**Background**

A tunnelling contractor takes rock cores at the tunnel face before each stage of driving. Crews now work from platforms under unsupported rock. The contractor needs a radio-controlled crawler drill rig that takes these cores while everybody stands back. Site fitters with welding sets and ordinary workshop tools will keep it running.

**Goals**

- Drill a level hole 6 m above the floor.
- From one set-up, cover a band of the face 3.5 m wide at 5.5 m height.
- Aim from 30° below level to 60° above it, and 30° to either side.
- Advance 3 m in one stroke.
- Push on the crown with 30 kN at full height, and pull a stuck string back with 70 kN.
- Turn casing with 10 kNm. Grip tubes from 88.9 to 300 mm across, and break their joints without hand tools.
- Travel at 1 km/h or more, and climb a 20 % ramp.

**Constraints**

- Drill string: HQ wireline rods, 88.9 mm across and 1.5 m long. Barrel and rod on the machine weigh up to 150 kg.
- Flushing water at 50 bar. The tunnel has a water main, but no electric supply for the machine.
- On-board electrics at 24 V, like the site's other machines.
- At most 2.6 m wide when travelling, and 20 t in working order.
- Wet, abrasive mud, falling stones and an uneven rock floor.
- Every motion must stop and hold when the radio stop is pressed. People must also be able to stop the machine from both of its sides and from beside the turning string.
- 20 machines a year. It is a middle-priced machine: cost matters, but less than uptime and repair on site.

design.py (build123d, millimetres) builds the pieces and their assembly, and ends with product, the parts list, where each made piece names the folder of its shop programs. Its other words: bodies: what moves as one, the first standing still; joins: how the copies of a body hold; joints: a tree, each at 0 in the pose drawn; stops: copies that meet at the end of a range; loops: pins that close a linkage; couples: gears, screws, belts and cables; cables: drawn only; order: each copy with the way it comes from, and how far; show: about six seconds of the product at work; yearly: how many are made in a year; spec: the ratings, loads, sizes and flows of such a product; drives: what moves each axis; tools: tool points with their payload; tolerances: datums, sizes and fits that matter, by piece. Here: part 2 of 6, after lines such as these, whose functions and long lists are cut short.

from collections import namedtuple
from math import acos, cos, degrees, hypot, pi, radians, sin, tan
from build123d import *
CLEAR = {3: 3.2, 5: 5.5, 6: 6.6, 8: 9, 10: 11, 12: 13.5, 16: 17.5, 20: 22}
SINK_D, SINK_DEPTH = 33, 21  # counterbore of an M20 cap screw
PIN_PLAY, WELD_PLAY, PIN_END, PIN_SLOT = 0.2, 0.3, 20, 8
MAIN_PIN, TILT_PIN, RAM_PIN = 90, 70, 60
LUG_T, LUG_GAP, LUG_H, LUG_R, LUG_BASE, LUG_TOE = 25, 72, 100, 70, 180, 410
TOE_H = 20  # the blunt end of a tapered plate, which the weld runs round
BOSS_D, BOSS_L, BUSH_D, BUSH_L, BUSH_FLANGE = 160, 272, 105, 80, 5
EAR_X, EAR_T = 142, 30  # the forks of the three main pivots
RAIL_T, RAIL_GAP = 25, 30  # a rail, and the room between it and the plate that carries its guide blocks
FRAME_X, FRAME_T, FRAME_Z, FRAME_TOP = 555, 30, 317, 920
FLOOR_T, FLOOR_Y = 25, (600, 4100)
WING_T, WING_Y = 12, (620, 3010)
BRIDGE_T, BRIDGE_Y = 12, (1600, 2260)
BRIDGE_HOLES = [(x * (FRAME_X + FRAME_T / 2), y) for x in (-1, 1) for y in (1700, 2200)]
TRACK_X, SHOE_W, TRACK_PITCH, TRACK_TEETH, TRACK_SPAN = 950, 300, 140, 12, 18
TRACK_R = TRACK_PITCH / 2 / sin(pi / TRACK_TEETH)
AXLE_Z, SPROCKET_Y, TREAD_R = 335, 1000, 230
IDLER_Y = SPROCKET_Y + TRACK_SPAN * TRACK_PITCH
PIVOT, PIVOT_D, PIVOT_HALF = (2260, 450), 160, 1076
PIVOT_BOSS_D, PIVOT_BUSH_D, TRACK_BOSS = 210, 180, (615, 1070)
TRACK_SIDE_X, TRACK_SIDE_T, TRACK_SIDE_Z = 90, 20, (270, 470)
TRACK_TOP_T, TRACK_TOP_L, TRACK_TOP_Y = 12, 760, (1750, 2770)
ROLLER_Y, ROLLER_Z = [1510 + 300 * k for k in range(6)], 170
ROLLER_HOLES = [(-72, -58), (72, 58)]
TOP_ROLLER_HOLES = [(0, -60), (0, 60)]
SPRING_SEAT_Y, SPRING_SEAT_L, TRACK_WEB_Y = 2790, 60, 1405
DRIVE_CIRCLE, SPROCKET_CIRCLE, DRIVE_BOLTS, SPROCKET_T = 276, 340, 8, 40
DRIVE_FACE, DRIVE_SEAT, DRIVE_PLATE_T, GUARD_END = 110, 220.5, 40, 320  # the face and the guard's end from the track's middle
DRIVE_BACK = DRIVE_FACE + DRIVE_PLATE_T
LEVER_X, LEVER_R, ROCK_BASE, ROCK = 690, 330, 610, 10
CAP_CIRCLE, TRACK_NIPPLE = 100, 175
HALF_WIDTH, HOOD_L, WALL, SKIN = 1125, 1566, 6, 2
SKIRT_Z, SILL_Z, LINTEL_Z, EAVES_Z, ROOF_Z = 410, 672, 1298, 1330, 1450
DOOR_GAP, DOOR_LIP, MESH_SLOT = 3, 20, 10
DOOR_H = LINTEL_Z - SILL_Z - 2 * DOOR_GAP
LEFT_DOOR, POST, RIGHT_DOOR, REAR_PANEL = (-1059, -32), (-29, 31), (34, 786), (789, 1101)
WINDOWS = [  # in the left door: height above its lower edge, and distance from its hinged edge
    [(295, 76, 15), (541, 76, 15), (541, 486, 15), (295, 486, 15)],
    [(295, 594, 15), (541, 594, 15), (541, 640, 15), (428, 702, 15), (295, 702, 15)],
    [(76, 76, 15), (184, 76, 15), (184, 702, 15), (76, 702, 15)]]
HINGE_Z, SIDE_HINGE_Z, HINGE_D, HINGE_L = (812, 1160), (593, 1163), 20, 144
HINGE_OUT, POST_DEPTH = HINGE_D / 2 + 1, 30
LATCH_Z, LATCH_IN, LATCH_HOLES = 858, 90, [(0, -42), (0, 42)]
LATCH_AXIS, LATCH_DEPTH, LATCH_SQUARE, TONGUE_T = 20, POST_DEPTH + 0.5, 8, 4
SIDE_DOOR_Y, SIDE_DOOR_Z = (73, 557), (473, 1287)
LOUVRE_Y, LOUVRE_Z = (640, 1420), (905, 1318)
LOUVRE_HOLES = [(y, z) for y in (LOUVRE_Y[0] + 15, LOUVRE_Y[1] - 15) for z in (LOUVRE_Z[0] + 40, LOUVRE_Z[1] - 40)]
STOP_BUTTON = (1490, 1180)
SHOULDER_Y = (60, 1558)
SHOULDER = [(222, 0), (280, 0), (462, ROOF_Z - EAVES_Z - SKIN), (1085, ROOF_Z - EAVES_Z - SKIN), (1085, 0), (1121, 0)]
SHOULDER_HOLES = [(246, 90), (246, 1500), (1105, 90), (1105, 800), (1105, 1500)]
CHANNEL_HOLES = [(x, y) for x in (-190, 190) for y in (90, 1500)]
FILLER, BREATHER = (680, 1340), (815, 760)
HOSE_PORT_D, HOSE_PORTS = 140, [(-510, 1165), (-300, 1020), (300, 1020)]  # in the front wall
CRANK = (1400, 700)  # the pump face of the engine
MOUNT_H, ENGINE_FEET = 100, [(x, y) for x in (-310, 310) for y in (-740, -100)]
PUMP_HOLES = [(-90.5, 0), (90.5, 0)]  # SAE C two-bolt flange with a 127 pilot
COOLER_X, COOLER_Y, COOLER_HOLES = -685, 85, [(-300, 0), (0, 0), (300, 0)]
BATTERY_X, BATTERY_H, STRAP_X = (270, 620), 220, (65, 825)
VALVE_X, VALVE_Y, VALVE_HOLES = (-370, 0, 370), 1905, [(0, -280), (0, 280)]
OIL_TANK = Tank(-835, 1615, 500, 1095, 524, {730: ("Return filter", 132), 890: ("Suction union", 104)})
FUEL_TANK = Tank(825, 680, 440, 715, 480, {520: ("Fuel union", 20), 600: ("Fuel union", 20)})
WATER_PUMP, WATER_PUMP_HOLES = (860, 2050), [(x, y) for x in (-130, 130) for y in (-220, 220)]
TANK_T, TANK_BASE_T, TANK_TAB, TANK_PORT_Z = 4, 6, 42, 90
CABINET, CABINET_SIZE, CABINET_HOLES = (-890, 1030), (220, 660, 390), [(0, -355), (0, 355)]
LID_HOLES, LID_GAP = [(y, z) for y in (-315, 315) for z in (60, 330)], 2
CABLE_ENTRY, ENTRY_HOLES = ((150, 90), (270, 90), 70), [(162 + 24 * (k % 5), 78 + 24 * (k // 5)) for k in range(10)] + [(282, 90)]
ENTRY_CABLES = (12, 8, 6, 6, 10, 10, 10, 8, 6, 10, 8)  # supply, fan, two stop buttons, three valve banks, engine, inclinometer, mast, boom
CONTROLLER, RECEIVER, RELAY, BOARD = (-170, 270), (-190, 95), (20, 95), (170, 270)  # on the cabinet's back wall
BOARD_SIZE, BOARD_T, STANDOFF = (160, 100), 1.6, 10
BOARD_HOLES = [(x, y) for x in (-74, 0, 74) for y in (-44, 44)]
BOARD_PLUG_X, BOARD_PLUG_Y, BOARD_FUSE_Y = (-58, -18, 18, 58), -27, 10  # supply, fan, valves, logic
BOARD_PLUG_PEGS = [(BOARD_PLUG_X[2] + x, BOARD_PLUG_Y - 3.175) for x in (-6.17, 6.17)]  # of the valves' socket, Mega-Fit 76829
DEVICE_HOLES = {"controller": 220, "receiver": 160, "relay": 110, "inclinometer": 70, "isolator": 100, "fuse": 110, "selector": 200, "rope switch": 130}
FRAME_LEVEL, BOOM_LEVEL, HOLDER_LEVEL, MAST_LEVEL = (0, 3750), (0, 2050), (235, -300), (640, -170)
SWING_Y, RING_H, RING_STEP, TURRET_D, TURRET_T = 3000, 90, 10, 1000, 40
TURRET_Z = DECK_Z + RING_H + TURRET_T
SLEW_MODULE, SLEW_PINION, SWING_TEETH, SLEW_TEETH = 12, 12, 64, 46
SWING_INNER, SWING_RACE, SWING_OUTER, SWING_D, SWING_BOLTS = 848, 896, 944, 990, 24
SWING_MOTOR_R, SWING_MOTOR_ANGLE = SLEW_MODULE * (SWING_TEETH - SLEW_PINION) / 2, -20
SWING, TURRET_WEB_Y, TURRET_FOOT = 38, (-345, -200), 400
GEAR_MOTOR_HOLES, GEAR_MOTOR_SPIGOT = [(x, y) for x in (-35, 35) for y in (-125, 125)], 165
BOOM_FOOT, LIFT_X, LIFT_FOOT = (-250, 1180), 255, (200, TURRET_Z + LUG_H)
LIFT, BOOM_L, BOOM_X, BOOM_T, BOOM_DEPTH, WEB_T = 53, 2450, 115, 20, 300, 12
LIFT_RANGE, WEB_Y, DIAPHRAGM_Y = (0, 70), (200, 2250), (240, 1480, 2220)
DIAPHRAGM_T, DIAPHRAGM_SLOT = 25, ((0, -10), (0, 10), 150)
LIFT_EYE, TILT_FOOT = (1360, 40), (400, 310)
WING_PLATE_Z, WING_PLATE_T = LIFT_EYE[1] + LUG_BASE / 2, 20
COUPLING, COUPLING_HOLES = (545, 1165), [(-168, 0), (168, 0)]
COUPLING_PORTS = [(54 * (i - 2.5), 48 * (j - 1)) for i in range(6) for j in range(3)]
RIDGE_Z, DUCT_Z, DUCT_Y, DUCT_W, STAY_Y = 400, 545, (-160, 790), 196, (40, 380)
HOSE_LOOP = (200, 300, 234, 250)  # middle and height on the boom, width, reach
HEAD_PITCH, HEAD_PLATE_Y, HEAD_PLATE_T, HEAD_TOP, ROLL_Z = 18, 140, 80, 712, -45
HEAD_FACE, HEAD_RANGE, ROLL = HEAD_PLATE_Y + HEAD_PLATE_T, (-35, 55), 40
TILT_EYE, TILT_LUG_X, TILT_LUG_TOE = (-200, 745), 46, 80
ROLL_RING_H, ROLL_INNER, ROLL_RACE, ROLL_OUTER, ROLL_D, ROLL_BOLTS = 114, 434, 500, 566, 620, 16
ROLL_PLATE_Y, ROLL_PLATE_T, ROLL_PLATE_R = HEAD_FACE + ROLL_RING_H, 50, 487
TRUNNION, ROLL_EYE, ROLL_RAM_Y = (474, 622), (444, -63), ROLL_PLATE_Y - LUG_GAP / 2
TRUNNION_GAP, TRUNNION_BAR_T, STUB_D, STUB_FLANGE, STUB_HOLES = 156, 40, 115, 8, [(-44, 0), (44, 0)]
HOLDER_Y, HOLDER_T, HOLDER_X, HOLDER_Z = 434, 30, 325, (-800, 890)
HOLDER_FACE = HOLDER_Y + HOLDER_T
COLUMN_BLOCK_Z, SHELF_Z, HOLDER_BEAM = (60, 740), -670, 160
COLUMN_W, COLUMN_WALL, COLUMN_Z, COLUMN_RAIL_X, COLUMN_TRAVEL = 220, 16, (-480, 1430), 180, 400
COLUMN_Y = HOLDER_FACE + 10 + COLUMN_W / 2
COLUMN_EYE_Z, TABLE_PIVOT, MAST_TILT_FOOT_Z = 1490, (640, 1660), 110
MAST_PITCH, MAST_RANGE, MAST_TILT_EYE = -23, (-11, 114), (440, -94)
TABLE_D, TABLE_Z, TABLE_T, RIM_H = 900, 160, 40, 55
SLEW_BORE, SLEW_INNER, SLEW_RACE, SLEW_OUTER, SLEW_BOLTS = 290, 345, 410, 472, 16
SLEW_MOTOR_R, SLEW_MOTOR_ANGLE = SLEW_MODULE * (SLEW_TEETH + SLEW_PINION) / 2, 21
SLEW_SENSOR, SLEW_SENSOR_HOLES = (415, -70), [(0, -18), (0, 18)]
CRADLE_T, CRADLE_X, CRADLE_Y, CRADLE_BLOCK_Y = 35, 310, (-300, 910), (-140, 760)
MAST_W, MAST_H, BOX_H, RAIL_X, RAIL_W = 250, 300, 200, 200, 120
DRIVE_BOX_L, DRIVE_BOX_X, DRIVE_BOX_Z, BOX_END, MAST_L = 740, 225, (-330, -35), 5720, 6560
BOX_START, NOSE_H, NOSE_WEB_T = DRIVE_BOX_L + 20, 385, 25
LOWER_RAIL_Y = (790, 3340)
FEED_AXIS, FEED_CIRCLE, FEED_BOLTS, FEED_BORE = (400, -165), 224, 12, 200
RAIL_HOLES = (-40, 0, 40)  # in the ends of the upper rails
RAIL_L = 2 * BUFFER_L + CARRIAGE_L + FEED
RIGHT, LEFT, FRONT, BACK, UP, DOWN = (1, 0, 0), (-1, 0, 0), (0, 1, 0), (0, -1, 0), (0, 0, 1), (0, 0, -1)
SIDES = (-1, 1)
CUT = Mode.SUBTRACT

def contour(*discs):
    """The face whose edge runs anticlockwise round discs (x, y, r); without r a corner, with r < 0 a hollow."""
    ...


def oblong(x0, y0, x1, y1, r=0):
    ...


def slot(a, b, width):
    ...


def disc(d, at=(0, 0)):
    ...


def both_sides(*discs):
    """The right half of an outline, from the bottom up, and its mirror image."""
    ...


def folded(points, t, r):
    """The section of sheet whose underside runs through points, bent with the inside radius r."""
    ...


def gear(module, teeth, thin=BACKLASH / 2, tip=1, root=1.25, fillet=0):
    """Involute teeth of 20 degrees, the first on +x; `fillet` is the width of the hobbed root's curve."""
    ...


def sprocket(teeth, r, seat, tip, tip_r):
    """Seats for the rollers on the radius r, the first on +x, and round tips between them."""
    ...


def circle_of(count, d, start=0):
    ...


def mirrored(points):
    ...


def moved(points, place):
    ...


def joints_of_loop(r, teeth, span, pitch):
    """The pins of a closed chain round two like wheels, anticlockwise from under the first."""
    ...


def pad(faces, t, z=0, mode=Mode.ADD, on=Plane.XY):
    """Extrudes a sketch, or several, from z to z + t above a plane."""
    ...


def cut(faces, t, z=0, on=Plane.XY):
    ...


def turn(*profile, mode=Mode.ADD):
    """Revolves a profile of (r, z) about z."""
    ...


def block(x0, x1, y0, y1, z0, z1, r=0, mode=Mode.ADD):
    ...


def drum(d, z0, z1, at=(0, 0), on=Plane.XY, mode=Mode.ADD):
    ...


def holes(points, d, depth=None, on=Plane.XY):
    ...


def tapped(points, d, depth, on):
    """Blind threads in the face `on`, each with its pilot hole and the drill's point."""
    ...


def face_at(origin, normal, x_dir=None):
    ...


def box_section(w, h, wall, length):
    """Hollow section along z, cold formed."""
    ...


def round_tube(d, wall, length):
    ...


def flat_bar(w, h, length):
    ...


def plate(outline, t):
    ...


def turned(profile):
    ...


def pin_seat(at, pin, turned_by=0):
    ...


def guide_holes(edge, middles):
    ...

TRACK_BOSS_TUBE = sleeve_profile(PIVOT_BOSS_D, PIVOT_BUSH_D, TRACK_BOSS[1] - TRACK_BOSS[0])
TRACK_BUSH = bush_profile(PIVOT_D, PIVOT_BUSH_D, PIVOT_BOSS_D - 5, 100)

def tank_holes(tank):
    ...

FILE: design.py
def make_valve_bridge():
    with BuildPart() as bridge:
        pad(oblong(-FRAME_X - FRAME_T + 3, BRIDGE_Y[0], FRAME_X + FRAME_T - 3, BRIDGE_Y[1]), BRIDGE_T)
        cut([slot((x, y), (1.1 * x, y), CLEAR[12]) for x, y in BRIDGE_HOLES], BRIDGE_T)
        holes([(x, VALVE_Y + y) for x in VALVE_X for _, y in VALVE_HOLES], 12)
        cut([slot((s * 185, 1700), (s * 185, 2200), 70) for s in SIDES], BRIDGE_T)
    return bridge.part


def make_pivot_shaft():
    with BuildPart() as shaft:
        drum(PIVOT_D, 0, 2 * PIVOT_HALF)
        for end in (face_at((0, 0, 0), DOWN), face_at((0, 0, 2 * PIVOT_HALF), UP)):
            tapped(circle_of(3, CAP_CIRCLE), 16, 30, end)
    return shaft.part


def make_shaft_cap():
    with BuildPart() as cap:
        pad(disc(PIVOT_D + 40), 15)
        holes(circle_of(3, CAP_CIRCLE), CLEAR[16])
    return cap.part


# ---- Track frames ----
def make_track_side():
    low, top = TRACK_SIDE_Z
    with BuildPart() as side:
        pad(contour((1330, low), (3640, low), (3640, AXLE_Z - 35), (3420, AXLE_Z - 35), (3420, AXLE_Z + 35), (3640, AXLE_Z + 35), (3640, 420),
                    (3300, top + 10), (PIVOT[0] + 260, top + 10), (*PIVOT, 140), (PIVOT[0] - 260, top + 10), (1330, top + 10)), TRACK_SIDE_T)
        holes([PIVOT], PIVOT_BOSS_D + WELD_PLAY)
        holes([(SPRING_SEAT_Y, AXLE_Z)], CLEAR[16])
    return side.part


def make_track_sole():
    with BuildPart() as sole:
        pad(oblong(-122, 1330, 122, 3240, 10), 20)
        holes([(x, at + y) for at in ROLLER_Y for x, y in ROLLER_HOLES], 16)
    return sole.part


def make_track_top():
    with BuildPart() as top:
        pad(oblong(-TRACK_SIDE_X, -TRACK_TOP_L / 2, TRACK_SIDE_X, TRACK_TOP_L / 2), TRACK_TOP_T)
        holes(TOP_ROLLER_HOLES, 12)
    return top.part


def make_drive_plate():
    with BuildPart() as flat:
        pad(contour((0, 0, 190), (320, -62), (560, -62), (560, 130)), DRIVE_PLATE_T)
        holes([(0, 0)], DRIVE_SEAT)
        holes(circle_of(DRIVE_BOLTS, DRIVE_CIRCLE), CLEAR[16])
    return flat.part


def make_motor_guard():
    return round_tube(340, 8, GUARD_END - DRIVE_BACK)


def make_track_boss():
    with BuildPart() as boss:
        turn(*TRACK_BOSS_TUBE)
        holes([(0, TRACK_NIPPLE, -PIVOT_BOSS_D / 2)], 10, PIVOT_BOSS_D / 2 - 80, on=Plane.YZ)  # grease, into the room between the bushes
    return boss.part


def make_spring_stop():
    """Takes the push of the idler's recoil spring; a second one closes the frame behind the drive plate."""
    return plate(oblong(-TRACK_SIDE_X, TRACK_SIDE_Z[0], TRACK_SIDE_X, TRACK_SIDE_Z[1] - TRACK_TOP_T), 25)


def make_track_bush():
    return turned(TRACK_BUSH)


def make_rock_lever():
    with BuildPart() as lever:
        pad(contour((0, 0, 140), (0, LEVER_R, LUG_R)), LUG_T)
        holes([(0, 0)], PIVOT_BOSS_D + WELD_PLAY)
        pin_seat((0, LEVER_R), RAM_PIN)
    return lever.part


def make_track_sprocket():
    with BuildPart() as wheel:
        pad(sprocket(TRACK_TEETH, TRACK_R, 22.2, 288, 16), SPROCKET_T, -SPROCKET_T / 2)
        holes([(0, 0)], 290.5)
        holes(circle_of(DRIVE_BOLTS, SPROCKET_CIRCLE), CLEAR[16])
    return wheel.part


def make_track():
    """Two rails of links on their bushes, and a triple grouser shoe on each pitch."""
    pins, ends = joints_of_loop(TRACK_R, TRACK_TEETH, TRACK_SPAN, TRACK_PITCH), ((0, 0), (TRACK_SPAN * TRACK_PITCH, 0))
    high = TRACK_R - AXLE_Z
    shoe = contour((4, -31), (4, -41), *[p for x in (22, 70, 118) for p in ((x - 10, -41), (x - 6, high), (x + 6, high), (x + 10, -41))], (136, -41), (136, -31))
    rail = Face(slot(*ends, 604).outer_wire(), [slot(*ends, 2 * TREAD_R).outer_wire()])
    with BuildPart() as track:
        for z in (-58, 28):
            pad(rail, 30, z)
        pad([disc(44, p) for p in pins], 58, -29)
        pad([Plane((*a, 0), Vector(*b) - Vector(*a), UP).location * shoe for a, b in zip(pins, pins[1:] + pins[:1])], SHOE_W, -SHOE_W / 2)
    return track.part


def make_final_drive_case():
    """z runs outward from the sprocket's middle."""
    with BuildPart() as case:
        turn((0, -300), (95, -300), (110, -280), (110, -110), (160, -110), (160, -66), (100, -66), (100, 90), (0, 90))
        block(-45, 45, -60, 60, -318, -300, 8)
        holes([(*p, -110) for p in circle_of(DRIVE_BOLTS, DRIVE_CIRCLE)], 16, 36)
    return case.part


def make_final_drive_hub():
    with BuildPart() as hub:
        turn((100.1, -65.5), (165, -65.5), (165, -60), (195, -60), (195, -20), (145, -20), (145, 118), (132, 122), (128, 140), (0, 140), (0, 90.5), (100.1, 90.5))
        holes([(*p, -40) for p in circle_of(DRIVE_BOLTS, SPROCKET_CIRCLE)], 16, 20)
    return hub.part


def make_idler():
    half = [(60, 60), (75, 14), (195, 14), (205, 60), (TREAD_R - 0.05, 60), (TREAD_R - 0.05, 26), (245, 22)]
    return turned([(30.1, -60), *[(r, -z) for r, z in half], *half[::-1], (30.1, 60)])


def make_idler_yoke():
    """Axle, slide blocks, fork, recoil spring and its seat, in (y, z) about the axle."""
    seat = SPRING_SEAT_Y - IDLER_Y
    with BuildPart() as yoke:
        drum(60, -62, 62)
        for s in SIDES:
            block(-300, 70, -50, 50, *sorted((s * 60.5, s * 89)), 12)
            block(-70, 70, -34.5, 34.5, *sorted((s * 88, s * 112)))
        block(-330, -270, -50, 50, -89, 89)
        drum(70, seat, -329, on=Plane.YZ)
        for k in range(7):
            drum(120, seat + 45 + 50 * k, seat + 75 + 50 * k, on=Plane.YZ)
        block(seat - SPRING_SEAT_L / 2, seat + SPRING_SEAT_L / 2, -60, 60, -TRACK_SIDE_X + 0.2, TRACK_SIDE_X - 0.2)
        holes([(seat, 0, s * TRACK_SIDE_X) for s in SIDES], 16, 36)
    return yoke.part


def make_bottom_roller():
    """z = 0 is the face of its brackets."""
    axis, tread = ROLLER_Z - TRACK_SIDE_Z[0] + 20, ROLLER_Z - AXLE_Z + TREAD_R
    with BuildPart() as roller:
        drum(2 * tread - 0.1, -56, 56, (0, axis), on=Plane.YZ)
        drum(150, -22, 22, (0, axis), on=Plane.YZ)
        for x in (-100, 55):
            pad(contour((0, axis, 32), (36, -20), (76, -20), (76, 0), (-76, 0), (-76, -20), (-36, -20)), 45, x, on=Plane.YZ)
        holes([(*p, -10) for p in ROLLER_HOLES], CLEAR[16], 11)
    return roller.part


def make_top_roller():
    axis = AXLE_Z + TREAD_R - TRACK_SIDE_Z[1] - 39
    with BuildPart() as roller:
        block(-76, 76, -76, 76, 0, 12, 8)
        drum(77.9, -62, 62, (0, axis), on=Plane.YZ)
        for x in (-76, 61):
            pad(contour((-30, 11), (30, 11), (0, axis, 20)), 15, x, on=Plane.YZ)
        holes(TOP_ROLLER_HOLES, CLEAR[12], 13)
    return roller.part


# ---- Hood ----
def make_rear_frame():
    with BuildPart() as frame:
        pad(oblong(-HALF_WIDTH, SKIRT_Z, HALF_WIDTH, EAVES_Z), WALL)
        cut(oblong(LEFT_DOOR[0] - DOOR_GAP, SILL_Z, REAR_PANEL[1], LINTEL_Z), WALL)
    return frame.part


def make_side_frame():
    with BuildPart() as frame:
        pad(contour((WALL, SKIRT_Z), (WING_Y[0], SKIRT_Z), (WING_Y[0] + 170, 700), (HOOD_L, 700), (HOOD_L, EAVES_Z), (WALL, EAVES_Z)), WALL)
        cut(oblong(SIDE_DOOR_Y[0] - DOOR_GAP, SIDE_DOOR_Z[0] - DOOR_GAP, SIDE_DOOR_Y[1] + DOOR_GAP, SIDE_DOOR_Z[1] + DOOR_GAP), WALL)
        cut(oblong(LOUVRE_Y[0] + 30, LOUVRE_Z[0] + 17, LOUVRE_Y[1] - 30, LOUVRE_Z[1] - 17, 20), WALL)
        holes(LOUVRE_HOLES, 6)
        holes([STOP_BUTTON], 22.3)  # IEC 60947-5-1 panel hole
    return frame.part


def make_front_wall():
    with BuildPart() as wall:
        pad(oblong(WALL - HALF_WIDTH, FRAME_TOP, HALF_WIDTH - WALL, EAVES_Z), WALL)
        holes(HOSE_PORTS, HOSE_PORT_D)
    return wall.part


def make_grommet():
    r = HOSE_PORT_D / 2
    return turned([(r - 3, -3), (r + 4, -3), (r + 4, 0), (r, 0), (r, WALL), (r + 4, WALL), (r + 4, WALL + 3), (r - 3, WALL + 3)])


def make_roof_frame():
    with BuildPart() as frame:
        pad(oblong(WALL - HALF_WIDTH, WALL, HALF_WIDTH - WALL, HOOD_L - WALL), WALL)
        cut(oblong(-1065, 120, 1065, 1460, 20), WALL)
        holes(mirrored(SHOULDER_HOLES) + CHANNEL_HOLES, 6)
    return frame.part


def make_door_post():
    return box_section(POST[1] - POST[0], POST_DEPTH, 3, LINTEL_Z - SILL_Z)


def door_profile(height):
    return [(0, DOOR_LIP), (0, 0), (height, 0), (height, DOOR_LIP)]


def door_blank(height, width):
    """Doors are drawn in (height, width), the outer face on z = 0, with the upper and lower edges folded in."""
    pad(folded(door_profile(height), SKIN, SKIN), width, -width, on=Plane.XZ)


def latch_opening(at):
    cut(oblong(at[0] - 32, at[1] - 46, at[0] + 32, at[1] + 46, 5), SKIN)
    holes([(at[0] + y, at[1] + x) for x, y in LATCH_HOLES], CLEAR[5])


def vents(x0, y0, rows, columns, length, width=8, step=16):
    return [slot((x0 + i * step, y0 + j * (length + 12) + width / 2), (x0 + i * step, y0 + j * (length + 12) + length - width / 2), width)
            for i in range(rows) for j in range(columns)]


def make_left_door():
    width = LEFT_DOOR[1] - LEFT_DOOR[0]
    with BuildPart() as door:
        door_blank(DOOR_H, width)
        cut([contour(*window) for window in WINDOWS], SKIN)
        latch_opening((LATCH_Z - SILL_Z - DOOR_GAP, width - LATCH_IN))
    return door.part


def make_door_mesh():
    with BuildPart() as mesh:
        pad(oblong(40, 40, 577, 738, 10), SKIN)
        cut(vents(72, 64, 8, 4, 153, MESH_SLOT) + vents(292, 64, 17, 4, 153, MESH_SLOT), SKIN)
    return mesh.part


def make_right_door():
    with BuildPart() as door:
        door_blank(DOOR_H, RIGHT_DOOR[1] - RIGHT_DOOR[0])
        latch_opening((LATCH_Z - SILL_Z - DOOR_GAP, LATCH_IN))
    return door.part


def make_rear_panel():
    with BuildPart() as panel:
        door_blank(LINTEL_Z - SILL_Z, REAR_PANEL[1] - REAR_PANEL[0])
        cut(vents(490, 186, 8, 2, 48), SKIN)
    return panel.part


def make_side_door():
    width = SIDE_DOOR_Y[1] - SIDE_DOOR_Y[0]
    with BuildPart() as door:
        door_blank(SIDE_DOOR_Z[1] - SIDE_DOOR_Z[0], width)
        cut(vents(520, 60, 8, 2, 176, 12, 30), SKIN)
        latch_opening((LATCH_Z - SIDE_DOOR_Z[0], LATCH_IN))
    return door.part


def make_louvre_panel():
    with BuildPart() as panel:
        pad(oblong(LOUVRE_Y[0], LOUVRE_Z[0], LOUVRE_Y[1], LOUVRE_Z[1], 10), SKIN)
        cut([slot((y, z), (y + 190, z), 12) for y in (710, 935, 1160) for z in range(990, 1250, 34)], SKIN)
        holes(LOUVRE_HOLES, CLEAR[6])
    return panel.part


def make_hinge_half(lower):
    """Weld-on hinge about z; either flat of its tail can be welded down."""
    z0, z1, near = *((-HINGE_L / 2, 0) if lower else (0, HINGE_L / 2)), DOOR_GAP / 2
    with BuildPart() as half:
        drum(HINGE_D, z0, z1)
        block(near, HINGE_OUT, near, HINGE_OUT, z0, z1)
        drum(10 if lower else 10.2, 0, 35 if lower else 37, mode=Mode.ADD if lower else CUT)
    return half.part


def make_latch():
    """Quarter-turn latch in a dish: its rim lies on the door at z = 0, the tongue points to +x."""
    with BuildPart() as latch:
        block(-58, 58, -49, 49, 0, 7, 8)
        block(-45, 45, -31, 31, -POST_DEPTH, 0, 5)
        block(-40, 43, -26, 26, -20, 7, 5, CUT)
        holes(LATCH_HOLES, 5, 6.5)
        holes([(LATCH_AXIS, 0)], 12.2)
        with BuildSketch(Plane.XY.offset(-20)):
            SlotArc(CenterArc((LATCH_AXIS, 0), 14, 0, 90), 4.1)
        extrude(amount=-4.5, mode=CUT)
    return latch.part


def make_latch_handle():
    """Wing knob, stop peg and square spindle, about z."""
    end = -LATCH_DEPTH - TONGUE_T + 0.2
    with BuildPart() as handle:
        drum(44, -19.9, 0)
        block(-5, 5, -20, 20, 0, 9, 2)
        drum(4, -24, -19, (14, 0))
        drum(12, -LATCH_DEPTH, -19)
        block(-LATCH_SQUARE / 2, LATCH_SQUARE / 2, -LATCH_SQUARE / 2, LATCH_SQUARE / 2, end, -LATCH_DEPTH)
        holes([(0, 0, end)], 6, 14)
    return handle.part


def make_latch_tongue():
    half = LATCH_SQUARE / 2 + 0.1
    with BuildPart() as tongue:
        pad(oblong(-14, -14, LATCH_IN + 2, 14, 6), TONGUE_T)
        cut(oblong(-half, -half, half, half), TONGUE_T)
    return tongue.part


def make_striker():
    return flat_bar(POST_DEPTH - WALL, 40, 60)


def make_door_stop():
    return flat_bar(20, 20, 40)


def shoulder_profile(hand):
    return sorted_profile([(hand * x, z) for x, z in SHOULDER])


def sorted_profile(points):
    return points if points[0][0] < points[-1][0] else points[::-1]


def make_shoulder(hand):
    """z = 0 is the roof frame."""
    top = SHOULDER[2][1]
    with BuildPart() as shoulder:
        pad(folded(shoulder_profile(hand), SKIN, SKIN), SHOULDER_Y[1] - SHOULDER_Y[0], -SHOULDER_Y[1], on=Plane.XZ)
        holes([(hand * x, y) for x, y in SHOULDER_HOLES], CLEAR[6], 5)
        if hand < 0:
            cut(slot((-1035, 1410), (-897, 1410), 70), SKIN, top)  # hand hole
        else:
            cut([slot((800, 1235), (920, 1235), 60), disc(104, FILLER), disc(60, BREATHER)], SKIN, top)
            slope = Plane((SHOULDER[1][0], 0, 0), Vector(SHOULDER[2][0] - SHOULDER[1][0], 0, top), Vector(-top, 0, SHOULDER[2][0] - SHOULDER[1][0]))
            cut(slot((125, 560), (125, 1150), 60), SKIN, on=slope)  # exhaust outlet
    return shoulder.part


def make_shoulder_end(kind):
    """Drawn for the right side, and turned over for the left."""
    (_, _), (foot, _), (crest, top), (edge, _) = SHOULDER[:4]
    fin = [(400, 82), (foot - 25, 155), (foot - 25, SKIN + 1), (foot, SKIN + 1)] if kind == "fin" else []
    with BuildPart() as end:
        pad(contour((foot, 0), (edge + SKIN, 0), (edge + SKIN, top + SKIN), (crest, top + SKIN), *fin), SKIN)
        if kind == "grille":
            cut([slot((x, z), (x + 138, z), 8) for x in range(470, 1000, 152) for z in range(20, 110, 16)], SKIN)
        if kind == "vent":
            cut([slot((x, z), (x + 42, z), 8) for x in (972, 1028) for z in range(28, 110, 16)], SKIN)
    return end.part


def make_roof_channel():
    with BuildPart() as channel:
        pad(oblong(2 - SHOULDER[0][0], 20, SHOULDER[0][0] - 2, SHOULDER_Y[1], 4), SKIN)
        holes(CHANNEL_HOLES, CLEAR[6])
    return channel.part


# ---- Tanks: z = 0 is the top of the base plate ----
def tank_profile(tank):
    """The top and the outer side."""
    x, z = tank_inner_side(tank), tank.height - TANK_T
    outer = x * (2 * TANK_T / tank.width - 1)
    return sorted_profile([(outer, 0), (outer, z), (x, z)])


def tank_necks(tank):
    if tank == FUEL_TANK:
        return [(x - tank.x, y - tank.y) for x, y in (FILLER, BREATHER)]
    return [(-135, 430), (125, 430)]


def tank_inner_side(tank):
    return tank.width / 2 * (1 if tank.x < 0 else -1)


def make_tank_shell(tank):
    with BuildPart() as shell:
        pad(folded(tank_profile(tank), TANK_T, 6), tank.length, -tank.length, on=Plane.XZ)
        for at, d in zip(tank_necks(tank), (70, 40) if tank == FUEL_TANK else (40, 40)):
            holes([at], d)
    return shell.part


def make_tank_side(tank):
    with BuildPart() as flat:
        pad(oblong(0, 0, tank.length, tank.height - TANK_T), TANK_T)
        for y, (_, d) in tank.ports.items():
            holes([(y, TANK_PORT_Z)], d)
    return flat.part


def make_tank_end(tank):
    x, z = tank.width / 2 + 2, tank.height + 2
    ears = [(x, z + 34), (x - 14, z + 34), (x - 30, z)] if tank == OIL_TANK else [(x - 10, z - 10, 10)]
    with BuildPart() as end:
        pad(contour(*both_sides((x, 0), *ears)), TANK_T)
    return end.part


def make_tank_base(tank):
    with BuildPart() as base:
        pad(oblong(-tank.width / 2 - 2, -TANK_TAB, tank.width / 2 + 2, tank.length + TANK_TAB, 10), TANK_BASE_T)
        holes(tank_holes(tank), CLEAR[12])
    return base.part


def make_filler():
    return turned([(0, -30), (34.8, -30), (34.8, 0), (42, 0), (42, 48), (49, 48), (49, 66), (44, 72), (0, 72)])


def make_breather():
    return turned([(0, -20), (19.8, -20), (19.8, 0), (25, 0), (25, 62), (28, 64), (28, 105), (20, 116), (0, 116)])


def make_union(bore, d):
    """For a hole of d."""
    r, b = d / 2 - 0.2, bore / 2
    return turned([(b, -10), (r, -10), (r, 0), (r + 8, 0), (r + 8, 14), (r - 2, 14), (r - 2, 36), (b, 36)])


def make_return_filter():
    """Its bowl lies in the tank, and the element comes out under the lid."""
    return turned([(0, -340), (65.8, -340), (65.8, 0), (80, 0), (80, 90), (60, 96), (60, 108), (0, 108)])


def make_tank_plug():
    return turned([(0, -14), (19.8, -14), (19.8, 0), (28, 0), (28, 7), (0, 7)])


# ---- Power pack, all bought ----
def make_engine():
    """The origin is the middle of the pump face; SAE 3 flywheel housing."""
    foot = FRAME_Z + FLOOR_T + MOUNT_H - CRANK[1]
    with BuildPart() as engine:
        drum(480, 20, 170, on=Plane.XZ)
        drum(300, 0, 20, on=Plane.XZ)
        pad(contour(*both_sides((140, -320), (160, -160), (195, -150), (195, 60), (150, 200), (150, 470), (115, 470), (90, 530, 20))), 560, 200, on=Plane.XZ)
        pad(contour(*both_sides((195, -150), (195, 60), (150, 200), (150, 470), (115, 470), (90, 530, 20))), 810, 170, on=Plane.XZ)
        for y in range(-915, -200, 130):
            drum(56, 140, 235, (y, 400), on=Plane.YZ)  # exhaust branches
        drum(70, 190, 940, (225, 400), on=Plane.XZ)
        drum(240, 200, 660, (360, 420), on=Plane.XZ)  # silencer with particle filter
        drum(56, 530, 625, (400, -520))
        block(-250, -140, -930, -210, 340, 450, 20)  # intake manifold
        drum(260, 250, 650, (-370, 400), on=Plane.XZ)  # air cleaner
        drum(120, 170, 420, (-235, 40), on=Plane.XZ)  # starter
        drum(150, 790, 980, (215, 160), on=Plane.XZ)  # alternator
        drum(110, -90, 110, (235, -450))  # oil filter
        for at, d in (((0, 0), 220), ((0, 290), 150), ((215, 160), 80)):
            drum(d, 979, 1015, at, on=Plane.XZ)  # pulleys
        for x, y in ENGINE_FEET:
            block(*sorted((x * 0.45, x * 1.18)), y - 50, y + 50, foot, foot + 20)
            block(*sorted((x * 0.45, x * 0.75)), y - 50, y + 50, foot, -120)
        holes([(*p, foot + 10) for p in ENGINE_FEET], CLEAR[16], 11)
        holes([(0, 0)], 127, 15, on=Plane.XZ)
        holes(PUMP_HOLES, 16, 30, on=Plane.XZ)
    return engine.part


def make_engine_mount():
    return turned([(0, -22), (8, -22), (8, 0), (55, 0), (55, 5), (48, 20), (48, 80), (55, 95), (55, MOUNT_H), (8, MOUNT_H), (8, MOUNT_H - 28), (0, MOUNT_H - 28)])


def make_pumps():
    """Two piston pumps and a gear pump in line, along z from the flange."""
    with BuildPart() as pumps:
        pad(contour((-90.5, 0, 22), (0, -8, 80), (90.5, 0, 22), (0, 8, 80)), 20)
        drum(126.9, -12, 0)
        drum(120, 20, 680)
        for z in (45, 320):
            block(-68, 68, -125, 105, z, z + 235, 30)
            block(-40, 40, 105, 140, z + 60, z + 200, 6)  # load-sensing regulator
        block(-60, 60, -75, 75, 585, 680, 35)
        holes(PUMP_HOLES, CLEAR[16], 21)
    return pumps.part


def make_cooler():
    """One water core and two oil cores side by side, with a cowl and a fan on a hydraulic motor."""
    with BuildPart() as cooler:
        block(-350, 350, -55, 55, 0, 610, 6)
        cut([oblong(x, 50, x + 205, 560) for x in (-330, -102, 125)], 12, 43, on=Plane.XZ)
        drum(430, -175, -54, (75, 350), on=Plane.XZ)
        drum(410, -176, -70, (75, 350), on=Plane.XZ, mode=CUT)
        drum(130, -170, -60, (75, 350), on=Plane.XZ)
        pad([Pos(75, 350) * Rot(0, 0, 360 * k / 7) * contour((55, -18), (195, -50), (195, 40), (55, 18)) for k in range(7)], 6, -130, on=Plane.XZ)
        holes(COOLER_HOLES, 12, 25)
    return cooler.part


def make_water_pump():
    """Triplex plunger pump and its hydraulic motor on one base."""
    with BuildPart() as pump:
        block(-155, 155, -250, 250, 0, 12, 12)
        block(-105, 105, -60, 240, 12, 260, 20)  # crankcase
        block(-100, 100, -200, -60, 70, 220, 10)  # valve head
        drum(110, -250, -105, (110, 150), on=Plane.YZ)  # motor
        drum(50, 100, 160, (-140, 105), on=Plane.YZ)  # coupling for the tunnel's water main
        drum(36, -140, -100, (-140, 185), on=Plane.YZ)  # outlet
        holes(WATER_PUMP_HOLES, CLEAR[12], 13)
    return pump.part


def make_battery():
    with BuildPart() as battery:
        block(-165, 165, -78, 78, 0, BATTERY_H, 8)
        pad([disc(18, (s * 130, 52)) for s in SIDES], 18, BATTERY_H)
    return battery.part


def make_battery_frame():
    with BuildPart() as frame:
        pad(oblong(STRAP_X[0] + 20, -98, STRAP_X[1] - 20, 98, 10), 8)
        cut([oblong(x - 165.2, -78.2, x + 165.2, 78.2, 6) for x in BATTERY_X], 8)
    return frame.part


def make_battery_strap():
    with BuildPart() as strap:
        pad(slot((STRAP_X[0], 0), (STRAP_X[1], 0), 40), 8)
        holes([(x, 0) for x in STRAP_X], CLEAR[8])
    return strap.part


def make_valve_bank():
    """Eight sections, each with two work ports, a solenoid and a hand lever."""
    sections = [60 * k - 210 for k in range(8)]
    with BuildPart() as bank:
        block(-60, 60, -300, 300, 0, 12, 8)
        block(-65, 65, -255, 255, 12, 120)
        pad([oblong(y - 22, 40, y + 22, 95, 6) for y in sections], 62, 65, on=Plane.YZ)
        pad([oblong(y - 18, 50, y + 18, 95, 4) for y in sections], 40, -105, on=Plane.YZ)
        pad([disc(10, (-90, y)) for y in sections], 55, 95)
        pad([disc(26, (-90, y)) for y in sections], 30, 150)
        pad([disc(30, (x, y)) for y in sections for x in (-28, 28)], 16, 120)
        holes(VALVE_HOLES, CLEAR[12], 13)
    return bank.part


# ---- Electrics ----
def device_holes(kind, at=(0, 0)):
    return [(at[0] + s * DEVICE_HOLES[kind] / 2, at[1]) for s in SIDES]


def cabinet_door(margin):
    """The cabinet's opening, with a margin round it."""
    half, top = CABINET_SIZE[1] / 2 - 38 + margin, CABINET_SIZE[2] - 28 + margin
    return oblong(-half, 28 - margin, half, top, 4 + margin)


def make_lid_gasket():
    """Foam of 3; the lid's screws draw it down to the bosses."""
    with BuildPart() as gasket:
        pad(cabinet_door(13), LID_GAP + 1)
        cut(cabinet_door(1), LID_GAP + 1)
    return gasket.part


def make_cable_entry():
    """A rubber plug with a hole for each cable; z = 0 is the outside of the wall."""
    with BuildPart() as entry:
        pad(slot(*CABLE_ENTRY), 12, -12)
        pad(slot(*CABLE_ENTRY[:2], CABLE_ENTRY[2] + 12), 3)
        pad(slot(*CABLE_ENTRY[:2], CABLE_ENTRY[2] + 4), 2, -14)
        for at, d in zip(ENTRY_HOLES, ENTRY_CABLES):
            holes([at], d)
    return entry.part


def make_cabinet():
    """Open toward -x, with a mounting plate on its back wall."""
    depth, width, height = CABINET_SIZE
    back = Plane.YZ.offset(depth / 2 - 12)
    with BuildPart() as cabinet:
        block(-depth / 2, depth / 2, -width / 2, width / 2, 0, height)
        block(-40, 40, -width / 2 - 42, width / 2 + 42, 0, 6, 8)
        cut(oblong(3 - width / 2, 3, width / 2 - 3, height - 3), depth - 24, 12 - depth / 2, on=Plane.YZ)
        cut(cabinet_door(0), 12, -depth / 2, on=Plane.YZ)
        pad([disc(16, p) for p in LID_HOLES], LID_GAP, -depth / 2 - LID_GAP, on=Plane.YZ)
        holes(CABINET_HOLES, CLEAR[12], 7)
        holes(LID_HOLES, 8, 12, on=Plane.YZ.offset(-depth / 2 - LID_GAP))
        holes(device_holes("controller", CONTROLLER) + device_holes("receiver", RECEIVER) + device_holes("relay", RELAY), 6, 12, on=back)
        holes(moved(BOARD_HOLES, Pos(*BOARD)), 3, 9, on=back)
        cut(slot(*CABLE_ENTRY), 12, on=back)
    return cabinet.part


def make_cabinet_lid():
    with BuildPart() as lid:
        pad(oblong(-CABINET_SIZE[1] / 2, 12, CABINET_SIZE[1] / 2, CABINET_SIZE[2] - 12, 6), SKIN)
        holes(LID_HOLES, CLEAR[8])
    return lid.part


def make_device(kind, width, height):
    """A sealed box with two feet, and a keyed socket on its lower side."""
    half = DEVICE_HOLES[kind] / 2
    with BuildPart() as device:
        block(-half - 9, half + 9, -12, 12, 0, 4, 3)
        block(10 - half, half - 10, -width / 2, width / 2, 0, height, 6)
        block(-half / 2, half / 2, -width / 2 - 14, -width / 2, 6, height - 6, 2)
        if kind == "isolator":
            drum(24, height, height + 15)
            block(-6, 6, -28, 28, height + 15, height + 35, 3)  # key
        holes(device_holes(kind), CLEAR[6])
    return device.part


def make_board():
    with BuildPart() as board:
        with BuildSketch():
            RectangleRounded(*BOARD_SIZE, 3)
        extrude(amount=BOARD_T)
        holes(BOARD_HOLES, CLEAR[3])
        holes([(x, BOARD_FUSE_Y) for x in BOARD_PLUG_X[1:]], 2.4)  # pegs of the fuse holders
        holes(BOARD_PLUG_PEGS, 3)
    return board.part


def make_standoff():
    with BuildPart() as standoff:
        with BuildSketch():
            RegularPolygon(2.75, 6, major_radius=False)
        extrude(amount=STANDOFF)
        drum(3, -6, 0)
        holes([(0, 0, STANDOFF)], 3, 7)
    return standoff.part


def make_stop_button():
    return turned([(0, -48), (10, -48), (10, -18), (11, -18), (11, 0), (15, 0), (15, 10), (10, 10), (10, 18), (20, 18), (20, 26), (13, 32), (0, 33)])


def make_stop_nut():
    return turned([(11, -WALL - 7), (15, -WALL - 7), (15, -WALL), (11, -WALL)])


# ---- Slewing rings and their gear motors, bought ----
def race(d, low, high, way):
    """One ring's side of the rollers' race, upward: way is 1 on the outer ring, -1 on the inner."""
    r, middle = d / 2 + way * 0.1, (low + high) / 2
    return [(r, low), (r, middle - 12), (r + 9, middle), (r, middle + 12), (r, high)]


def sunk_holes(points, face):
    with Locations(*[face.location * Pos(*p) for p in points]):
        CounterBoreHole(CLEAR[20] / 2, SINK_D / 2, SINK_DEPTH)


def make_swing_ring_inner():
    top = RING_H - RING_STEP
    with BuildPart() as ring:
        turn((SLEW_MODULE * SWING_TEETH / 2 - 12, 0), (SWING_RACE / 2 - 0.1, 0), *race(SWING_RACE, RING_STEP, top, -1), (SLEW_MODULE * SWING_TEETH / 2 - 12, top))
        cut(gear(SLEW_MODULE, SWING_TEETH, thin=-0.6, tip=1.25, root=0.6), top)
        sunk_holes(circle_of(SWING_BOLTS, SWING_INNER), Plane.XY.offset(top))
    return ring.part


def make_swing_ring_outer():
    with BuildPart() as ring:
        turn((SWING_D / 2, RING_STEP), (SWING_D / 2, RING_H), (SWING_RACE / 2 + 0.1, RING_H), *race(SWING_RACE, RING_STEP, RING_H - RING_STEP, 1)[::-1])
        holes([(*p, RING_H) for p in circle_of(SWING_BOLTS, SWING_OUTER)], 20, 48)
    return ring.part


def make_slew_ring_inner():
    top = RING_H - RING_STEP
    with BuildPart() as ring:
        turn((SLEW_BORE / 2, 0), (SLEW_RACE / 2 - 0.1, 0), *race(SLEW_RACE, RING_STEP, top, -1), (SLEW_BORE / 2, top))
        sunk_holes(circle_of(SLEW_BOLTS, SLEW_INNER), Plane.XY.offset(top))
    return ring.part


def make_slew_ring_outer():
    with BuildPart() as ring:
        pad(Rot(0, 0, 90) * gear(SLEW_MODULE, SLEW_TEETH, thin=0.6, tip=0.75), RING_H - RING_STEP, RING_STEP)
        turn((0, RING_STEP), *race(SLEW_RACE, RING_STEP, RING_H - RING_STEP, 1), (SLEW_RACE / 2 + 0.1, RING_H), (0, RING_H), mode=CUT)
        sunk_holes(circle_of(SLEW_BOLTS, SLEW_OUTER), face_at((0, 0, RING_STEP), DOWN))
    return ring.part


def make_roll_ring_inner():
    with BuildPart() as ring:
        turn((190, RING_STEP), *race(ROLL_RACE, RING_STEP, ROLL_RING_H - RING_STEP, -1), (ROLL_RACE / 2 - 0.1, ROLL_RING_H), (190, ROLL_RING_H))
        sunk_holes(circle_of(ROLL_BOLTS, ROLL_INNER), face_at((0, 0, RING_STEP), DOWN))
    return ring.part


def make_roll_ring_outer():
    top = ROLL_RING_H - RING_STEP
    with BuildPart() as ring:
        turn((ROLL_RACE / 2 + 0.1, 0), (ROLL_D / 2, 0), (ROLL_D / 2, top), *race(ROLL_RACE, RING_STEP, top, 1)[::-1])
        holes(circle_of(ROLL_BOLTS, ROLL_OUTER), 20, 48)
    return ring.part

def make_gear_motor():
    """Planetary stages, disc brake and orbital motor, up z from the flange's face."""
    with BuildPart() as case:
        turn((40.1, -TURRET_T + 2), (GEAR_MOTOR_SPIGOT / 2 - 0.15, -TURRET_T + 2), (GEAR_MOTOR_SPIGOT / 2 - 0.15, 0), (90, 0), (90, 40), (104, 60), (104, 128), (96, 132),
             (96, 142), (92, 146), (92, 240), (80, 250), (50, 250), (50, 375), (40, 385), (0, 385), (0, 100), (40.1, 100))
        block(-62, 62, -146, 146, 0, 22, 20)
        drum(80.2, 0, 22, mode=CUT)
        block(-105, -40, -42, 42, 270, 345, 8)  # brake valve
        pad([disc(26, (-80, y)) for y in (-22, 22)], 35, 345)
        holes(GEAR_MOTOR_HOLES, CLEAR[20], 23)
    return case.part


def make_gear_motor_pinion():
    with BuildPart() as pinion:
        pad(gear(SLEW_MODULE, SLEW_PINION, thin=0.6, tip=0.8), 76, -TURRET_T - 86)
        drum(80, -TURRET_T - 11, 99.5)
    return pinion.part


def motor_seats(r, angle):
    return [Rot(0, 0, a) * Pos(r, 0) for a in (angle, 180 - angle)]


def gear_motor_seats(r, angle):
    for seat in motor_seats(r, angle):
        holes(moved([(0, 0)], seat), GEAR_MOTOR_SPIGOT)
        holes(moved(GEAR_MOTOR_HOLES, seat), 20)


# ---- Turret ----
def make_turret_plate():
    with BuildPart() as flat:
        pad(disc(TURRET_D), TURRET_T)
        holes([(0, -100)], 160)
        holes(circle_of(SWING_BOLTS, SWING_OUTER), CLEAR[20])
        gear_motor_seats(SWING_MOTOR_R, SWING_MOTOR_ANGLE)
    return flat.part


def make_turret_cheek():
    with BuildPart() as cheek:
        pad(contour((-TURRET_FOOT, TURRET_Z), (TURRET_FOOT, TURRET_Z), (TURRET_FOOT, TURRET_Z + TOE_H), (*BOOM_FOOT, 125)), EAR_T)
        pin_seat(BOOM_FOOT, MAIN_PIN)
    return cheek.part


def make_turret_web():
    with BuildPart() as web:
        pad(oblong(-EAR_X, TURRET_Z, EAR_X, 960), 20)
        holes([(0, 800)], 140)
    return web.part


# ---- Boom ----
def make_boom_side():
    edge = BOOM_DEPTH / 2 + 10
    with BuildPart() as side:
        pad(contour((0, 0, 130), (WEB_Y[0] - 20, -edge), (WEB_Y[1] + 20, -edge), (BOOM_L, 0, 130), (WEB_Y[1] + 20, edge), (900, edge), (540, TILT_FOOT[1], RIDGE_Z - TILT_FOOT[1]),
                    (0, RIDGE_Z)), BOOM_T)
        holes([(0, 0), (BOOM_L, 0)], BOSS_D + WELD_PLAY)
        holes([(1080, 0)], 120)  # hoses into the boom
        pin_seat(TILT_FOOT, TILT_PIN)
    return side.part


def make_boom_web():
    with BuildPart() as web:
        pad(oblong(-BOOM_X, WEB_Y[0], BOOM_X, WEB_Y[1]), WEB_T)
        holes(device_holes("inclinometer", BOOM_LEVEL), 6)
    return web.part


def make_boom_diaphragm():
    with BuildPart() as flat:
        pad(oblong(-BOOM_X, WEB_T - BOOM_DEPTH / 2, BOOM_X, BOOM_DEPTH / 2 - WEB_T), DIAPHRAGM_T)
        cut(slot(*DIAPHRAGM_SLOT), DIAPHRAGM_T)
    return flat.part


def make_lift_wing():
    root = BOOM_X + BOOM_T
    return plate(contour((root, 1270), (320, 1270), (320, 1490), (root, 1585)), WING_PLATE_T)


def make_lift_gusset():
    root = BOOM_X + BOOM_T
    return plate(contour((root, -BOOM_DEPTH / 2), (325, -65), (325, WING_PLATE_Z), (root, WING_PLATE_Z)), 25)


def make_bulkhead_plate():
    with BuildPart() as flat:
        pad(contour((240, 1330), (240, 1262), (325, 1262), (362, 1200), (372, 1090, 10), (722, 1090, 10), (722, 1240, 10), (385, 1250), (330, 1330)), 10)
        holes(moved(COUPLING_PORTS, Pos(*COUPLING)), 30)
        holes(moved(COUPLING_HOLES, Pos(*COUPLING)), CLEAR[8])
    return flat.part


def make_multi_coupling():
    """Eighteen hose couplings with 24 degree cones in one block, which lies under z = 0."""
    with BuildPart() as coupling:
        block(-180, 180, -72, 72, -25, 0, 8)
        with BuildSketch():
            with Locations(*COUPLING_PORTS):
                RegularPolygon(14, 6)
        extrude(amount=24)
        holes(COUPLING_HOLES, 8, 20)
    return coupling.part


def make_duct_stay():
    edge = BOOM_X + BOOM_T
    with BuildPart() as stay:
        pad(contour(*both_sides((70, 470), (BOOM_X - 5, RIDGE_Z + 30), (BOOM_X - 5, RIDGE_Z), (edge, RIDGE_Z), (edge, 490), (DUCT_W / 2, DUCT_Z))), 20)
        tapped([(s * 60, -10) for s in SIDES], 8, 16, face_at((0, DUCT_Z, 0), FRONT))
    return stay.part


DUCT = [(-DUCT_W / 2, 45), (-DUCT_W / 2, 0), (DUCT_W / 2, 0), (DUCT_W / 2, 45)]
DUCT_HOLES = [(s * 60, y) for s in SIDES for y in STAY_Y]


def make_hose_duct():
    with BuildPart() as duct:
        pad(folded(DUCT, 3, 4), DUCT_Y[1] - DUCT_Y[0], -DUCT_Y[1], on=Plane.XZ)
        holes(DUCT_HOLES, CLEAR[8])
    return duct.part


def make_hose_saddle():
    return plate(contour((-100, 720), (130, 720), (275, 790, 12), (289, 880), (268, 880), (255, 822), (-155, 822), (-165, 880), (-186, 880), (-170, 790, 12)), 8)


def make_hose_loop():
    _, _, width, reach = HOSE_LOOP
    with BuildPart() as loop:
        with BuildLine() as path:
            FilletPolyline((0, -width / 2), (reach, -width / 2), (reach, width / 2), (0, width / 2), radius=40)
        with BuildSketch(Plane.YZ):
            with Locations((-width / 2, 0)):
                Circle(8)
        sweep(path=path.wire())
    return loop.part


# ---- Boom head ----
def trunnion_seats():
    holes(mirrored([TRUNNION]), RAM_PIN)
    holes(mirrored(moved(STUB_HOLES, Pos(*TRUNNION))), 10)


def make_head_plate():
    with BuildPart() as flat:
        pad(contour(*both_sides((0, ROLL_Z, 325), (345, 240, -50), (*TRUNNION, 78), (TRUNNION[0] + 60, HEAD_TOP))), HEAD_PLATE_T)
        holes([(0, ROLL_Z)], 200)
        holes(mirrored([(264, 640)]), 40)  # hoses to the roll cylinders
        holes(moved(circle_of(ROLL_BOLTS, ROLL_OUTER), Pos(0, ROLL_Z)), CLEAR[20])
        trunnion_seats()
    return flat.part


def make_head_ear():
    with BuildPart() as ear:
        pad(contour((0, 0, 125), (HEAD_PLATE_Y, -135), (HEAD_PLATE_Y, 420), (HEAD_PLATE_Y - 100, 420)), EAR_T)
        pin_seat((0, 0), MAIN_PIN, 90)
    return ear.part


def make_tilt_lug():
    with BuildPart() as lug:
        pad(contour((*TILT_EYE, 80), (HEAD_PLATE_Y - TOE_H, TILT_LUG_TOE), (HEAD_PLATE_Y, TILT_LUG_TOE), (HEAD_PLATE_Y, HEAD_TOP - 10)), EAR_T)
        pin_seat(TILT_EYE, TILT_PIN, 60)
    return lug.part


def make_trunnion_bar():
    with BuildPart() as bar:
        pad(contour(*both_sides((*TRUNNION, 78), (TRUNNION[0] + 20, 730, 20))), TRUNNION_BAR_T)
        trunnion_seats()
    return bar.part


def make_trunnion_web():
    return plate(oblong(HEAD_FACE, 555, HEAD_FACE + TRUNNION_GAP, HEAD_TOP - 12), 25)


def stub_profile(grip):
    r, end = (RAM_PIN - PIN_PLAY) / 2, -grip - 38
    return [(0, end), (r - 2, end), (r, end + 3), (r, 0), (STUB_D / 2, 0), (STUB_D / 2, STUB_FLANGE - 2), (STUB_D / 2 - 2, STUB_FLANGE), (0, STUB_FLANGE)]


def make_stub(grip):
    with BuildPart() as stub:
        turn(*stub_profile(grip))
        holes(STUB_HOLES, CLEAR[10])
    return stub.part


# ---- Roll plate and column holder; the round pieces are drawn about the roll axis ----
def make_roll_plate():
    with BuildPart() as flat:
        pad(disc(2 * ROLL_PLATE_R), ROLL_PLATE_T)
        pad([disc(2 * LUG_R - 16, p) for p in mirrored([ROLL_EYE])], ROLL_PLATE_T)
        holes([(0, 0)], 300)
        holes(circle_of(ROLL_BOLTS, ROLL_INNER), 20)
        holes(mirrored([ROLL_EYE]), RAM_PIN)
    return flat.part


def make_roll_yoke():
    with BuildPart() as yoke:
        pad(disc(2 * ROLL_PLATE_R), LUG_T)
        pad([disc(2 * LUG_R - 16, p) for p in mirrored([ROLL_EYE])], LUG_T)
        holes([(0, 0)], ROLL_D + 50)
        cut(contour(*both_sides((200, 265), (520, 70), (520, 520))), LUG_T)
        for at in mirrored([ROLL_EYE]):
            pin_seat(at, RAM_PIN)
    return yoke.part


def make_yoke_post():
    with BuildPart() as post:
        drum(90, 0, LUG_GAP)
    return post.part


def make_holder_spacer():
    return flat_bar(60, HOLDER_Y - ROLL_PLATE_Y - ROLL_PLATE_T, 600)


def make_holder_plate():
    low, top = HOLDER_Z
    with BuildPart() as flat:
        pad(contour(*both_sides((140, low + 50, 50), (205, -560), (HOLDER_X, -260), (HOLDER_X, top))), HOLDER_T)
        holes(guide_holes(COLUMN_RAIL_X, COLUMN_BLOCK_Z), 20)
        holes(device_holes("inclinometer", HOLDER_LEVEL), 6)
    return flat.part


def make_holder_beam():
    return flat_bar(50, HOLDER_BEAM, HOLDER_Z[1] + 140)


def make_holder_shelf():
    return plate(oblong(-130, HOLDER_FACE, 130, COLUMN_Y + 110), 30)


def make_holder_gusset():
    z = SHELF_Z - 30
    return plate(contour((HOLDER_FACE, HOLDER_Z[0] + 5), (COLUMN_Y + 100, z - 20), (COLUMN_Y + 100, z), (HOLDER_FACE, z)), 20)


# ---- Column and slew table ----
def make_column_tube():
    return box_section(COLUMN_W, COLUMN_W, COLUMN_WALL, COLUMN_Z[1] - COLUMN_Z[0])


def make_column_rail():
    return flat_bar(COLUMN_RAIL_X - COLUMN_W / 2, RAIL_T, COLUMN_Z[1] - COLUMN_Z[0])


def make_column_fork():
    with BuildPart() as fork:
        pad(contour((535, 1150), (665, 1150), (760, 1430), (*TABLE_PIVOT, 108), (525, 1560), (522, COLUMN_Z[1] + 10), (535, COLUMN_Z[1] - 10)), LUG_T)
        holes([TABLE_PIVOT], BOSS_D + WELD_PLAY)
        pin_seat((COLUMN_Y, COLUMN_EYE_Z), TILT_PIN)
    return fork.part


def make_table_plate():
    with BuildPart() as flat:
        pad(disc(TABLE_D), TABLE_T)
        holes([(0, 0)], 260)
        holes(circle_of(SLEW_BOLTS, SLEW_INNER), 20)
        gear_motor_seats(SLEW_MOTOR_R, SLEW_MOTOR_ANGLE)
        holes(moved(SLEW_SENSOR_HOLES, Pos(*SLEW_SENSOR)), 8)
    return flat.part


def make_table_rim():
    return round_tube(TABLE_D - 11, 8, RIM_H)


def make_table_ear():
    with BuildPart() as ear:
        pad(contour((0, 0, 110), (260, 0), (410, TABLE_Z - 30), (410, TABLE_Z), (-200, TABLE_Z)), EAR_T)
        pin_seat((0, 0), MAIN_PIN, 180)
    return ear.part


def make_table_brace():
    with BuildPart() as brace:
        pad(disc(400), 40)
        holes([(0, 0)], 330)
        pad(oblong(-EAR_X, -200, EAR_X, 0), 40, mode=Mode.INTERSECT)
    return brace.part


def make_table_lever():
    with BuildPart() as lever:
        pad(contour((*MAST_TILT_EYE, LUG_R), (435, TABLE_Z), (215, TABLE_Z)), LUG_T)
        pin_seat(MAST_TILT_EYE, RAM_PIN, 180)
    return lever.part


def make_slew_sensor():
    """Hangs under the table at z = 0, and looks over the rim."""
    with BuildPart() as sensor:
        block(-14, 62, -30, 30, -8, 0)
        block(38, 66, -30, 30, -50, 105, 8)
        drum(16, 105, 127, (52, 0))
        holes(SLEW_SENSOR_HOLES, CLEAR[8])
    return sensor.part


def make_cradle_plate():
    with BuildPart() as flat:
        pad(oblong(-CRADLE_X, CRADLE_Y[0], CRADLE_X, CRADLE_Y[1]), CRADLE_T)
        holes([(0, 0)], SLEW_INNER + 45)
        cut(slot((0, 450), (0, 680), 220), CRADLE_T)
        holes(circle_of(SLEW_BOLTS, SLEW_OUTER) + guide_holes(RAIL_X, CRADLE_BLOCK_Y), 20)
    return flat.part


def make_cradle_rib():
    return plate(contour((CRADLE_Y[0] + 20, 0), (CRADLE_Y[1] - 10, 0), (CRADLE_Y[1] - 10, 60), (500, 140), (0, 140), (CRADLE_Y[0] + 20, 40)), 30)


def make_cradle_end():
    return plate(contour(*both_sides((100, -145), (CRADLE_X - 20, -CRADLE_T - 10), (CRADLE_X - 20, 0), (74, 0), (74, 48))), 30)


# ---- Mast: z = 0 is the face under its upper rails ----
def make_mast_tube():
    return box_section(MAST_W, BOX_H, 8, BOX_END - BOX_START)


def make_mast_upstand():
    return box_section(60, MAST_H - BOX_H, 6, BOX_END - BOX_START)


def make_upper_rail():
    with BuildPart() as rail:
        add(flat_bar(RAIL_W, RAIL_T, RAIL_L))
        tapped([(x, 0) for x in RAIL_HOLES], 12, 26, face_at((0, 0, 0), DOWN))
    return rail.part


def make_lower_rail():
    return flat_bar(RAIL_W, RAIL_T, LOWER_RAIL_Y[1] - LOWER_RAIL_Y[0])


def make_rail_packer():
    return flat_bar(60, -DRIVE_BOX_Z[1], DRIVE_BOX_L)


def make_drive_cheek():
    with BuildPart() as cheek:
        pad(contour((20, DRIVE_BOX_Z[0] + 20, 20), (DRIVE_BOX_L, DRIVE_BOX_Z[0]), (DRIVE_BOX_L, DRIVE_BOX_Z[1]), (0, DRIVE_BOX_Z[1])), 20)
        holes([FEED_AXIS], FEED_BORE)
        holes(moved(circle_of(FEED_BOLTS, FEED_CIRCLE), Pos(*FEED_AXIS)), 12)
        holes(device_holes("inclinometer", MAST_LEVEL), 6)
    return cheek.part
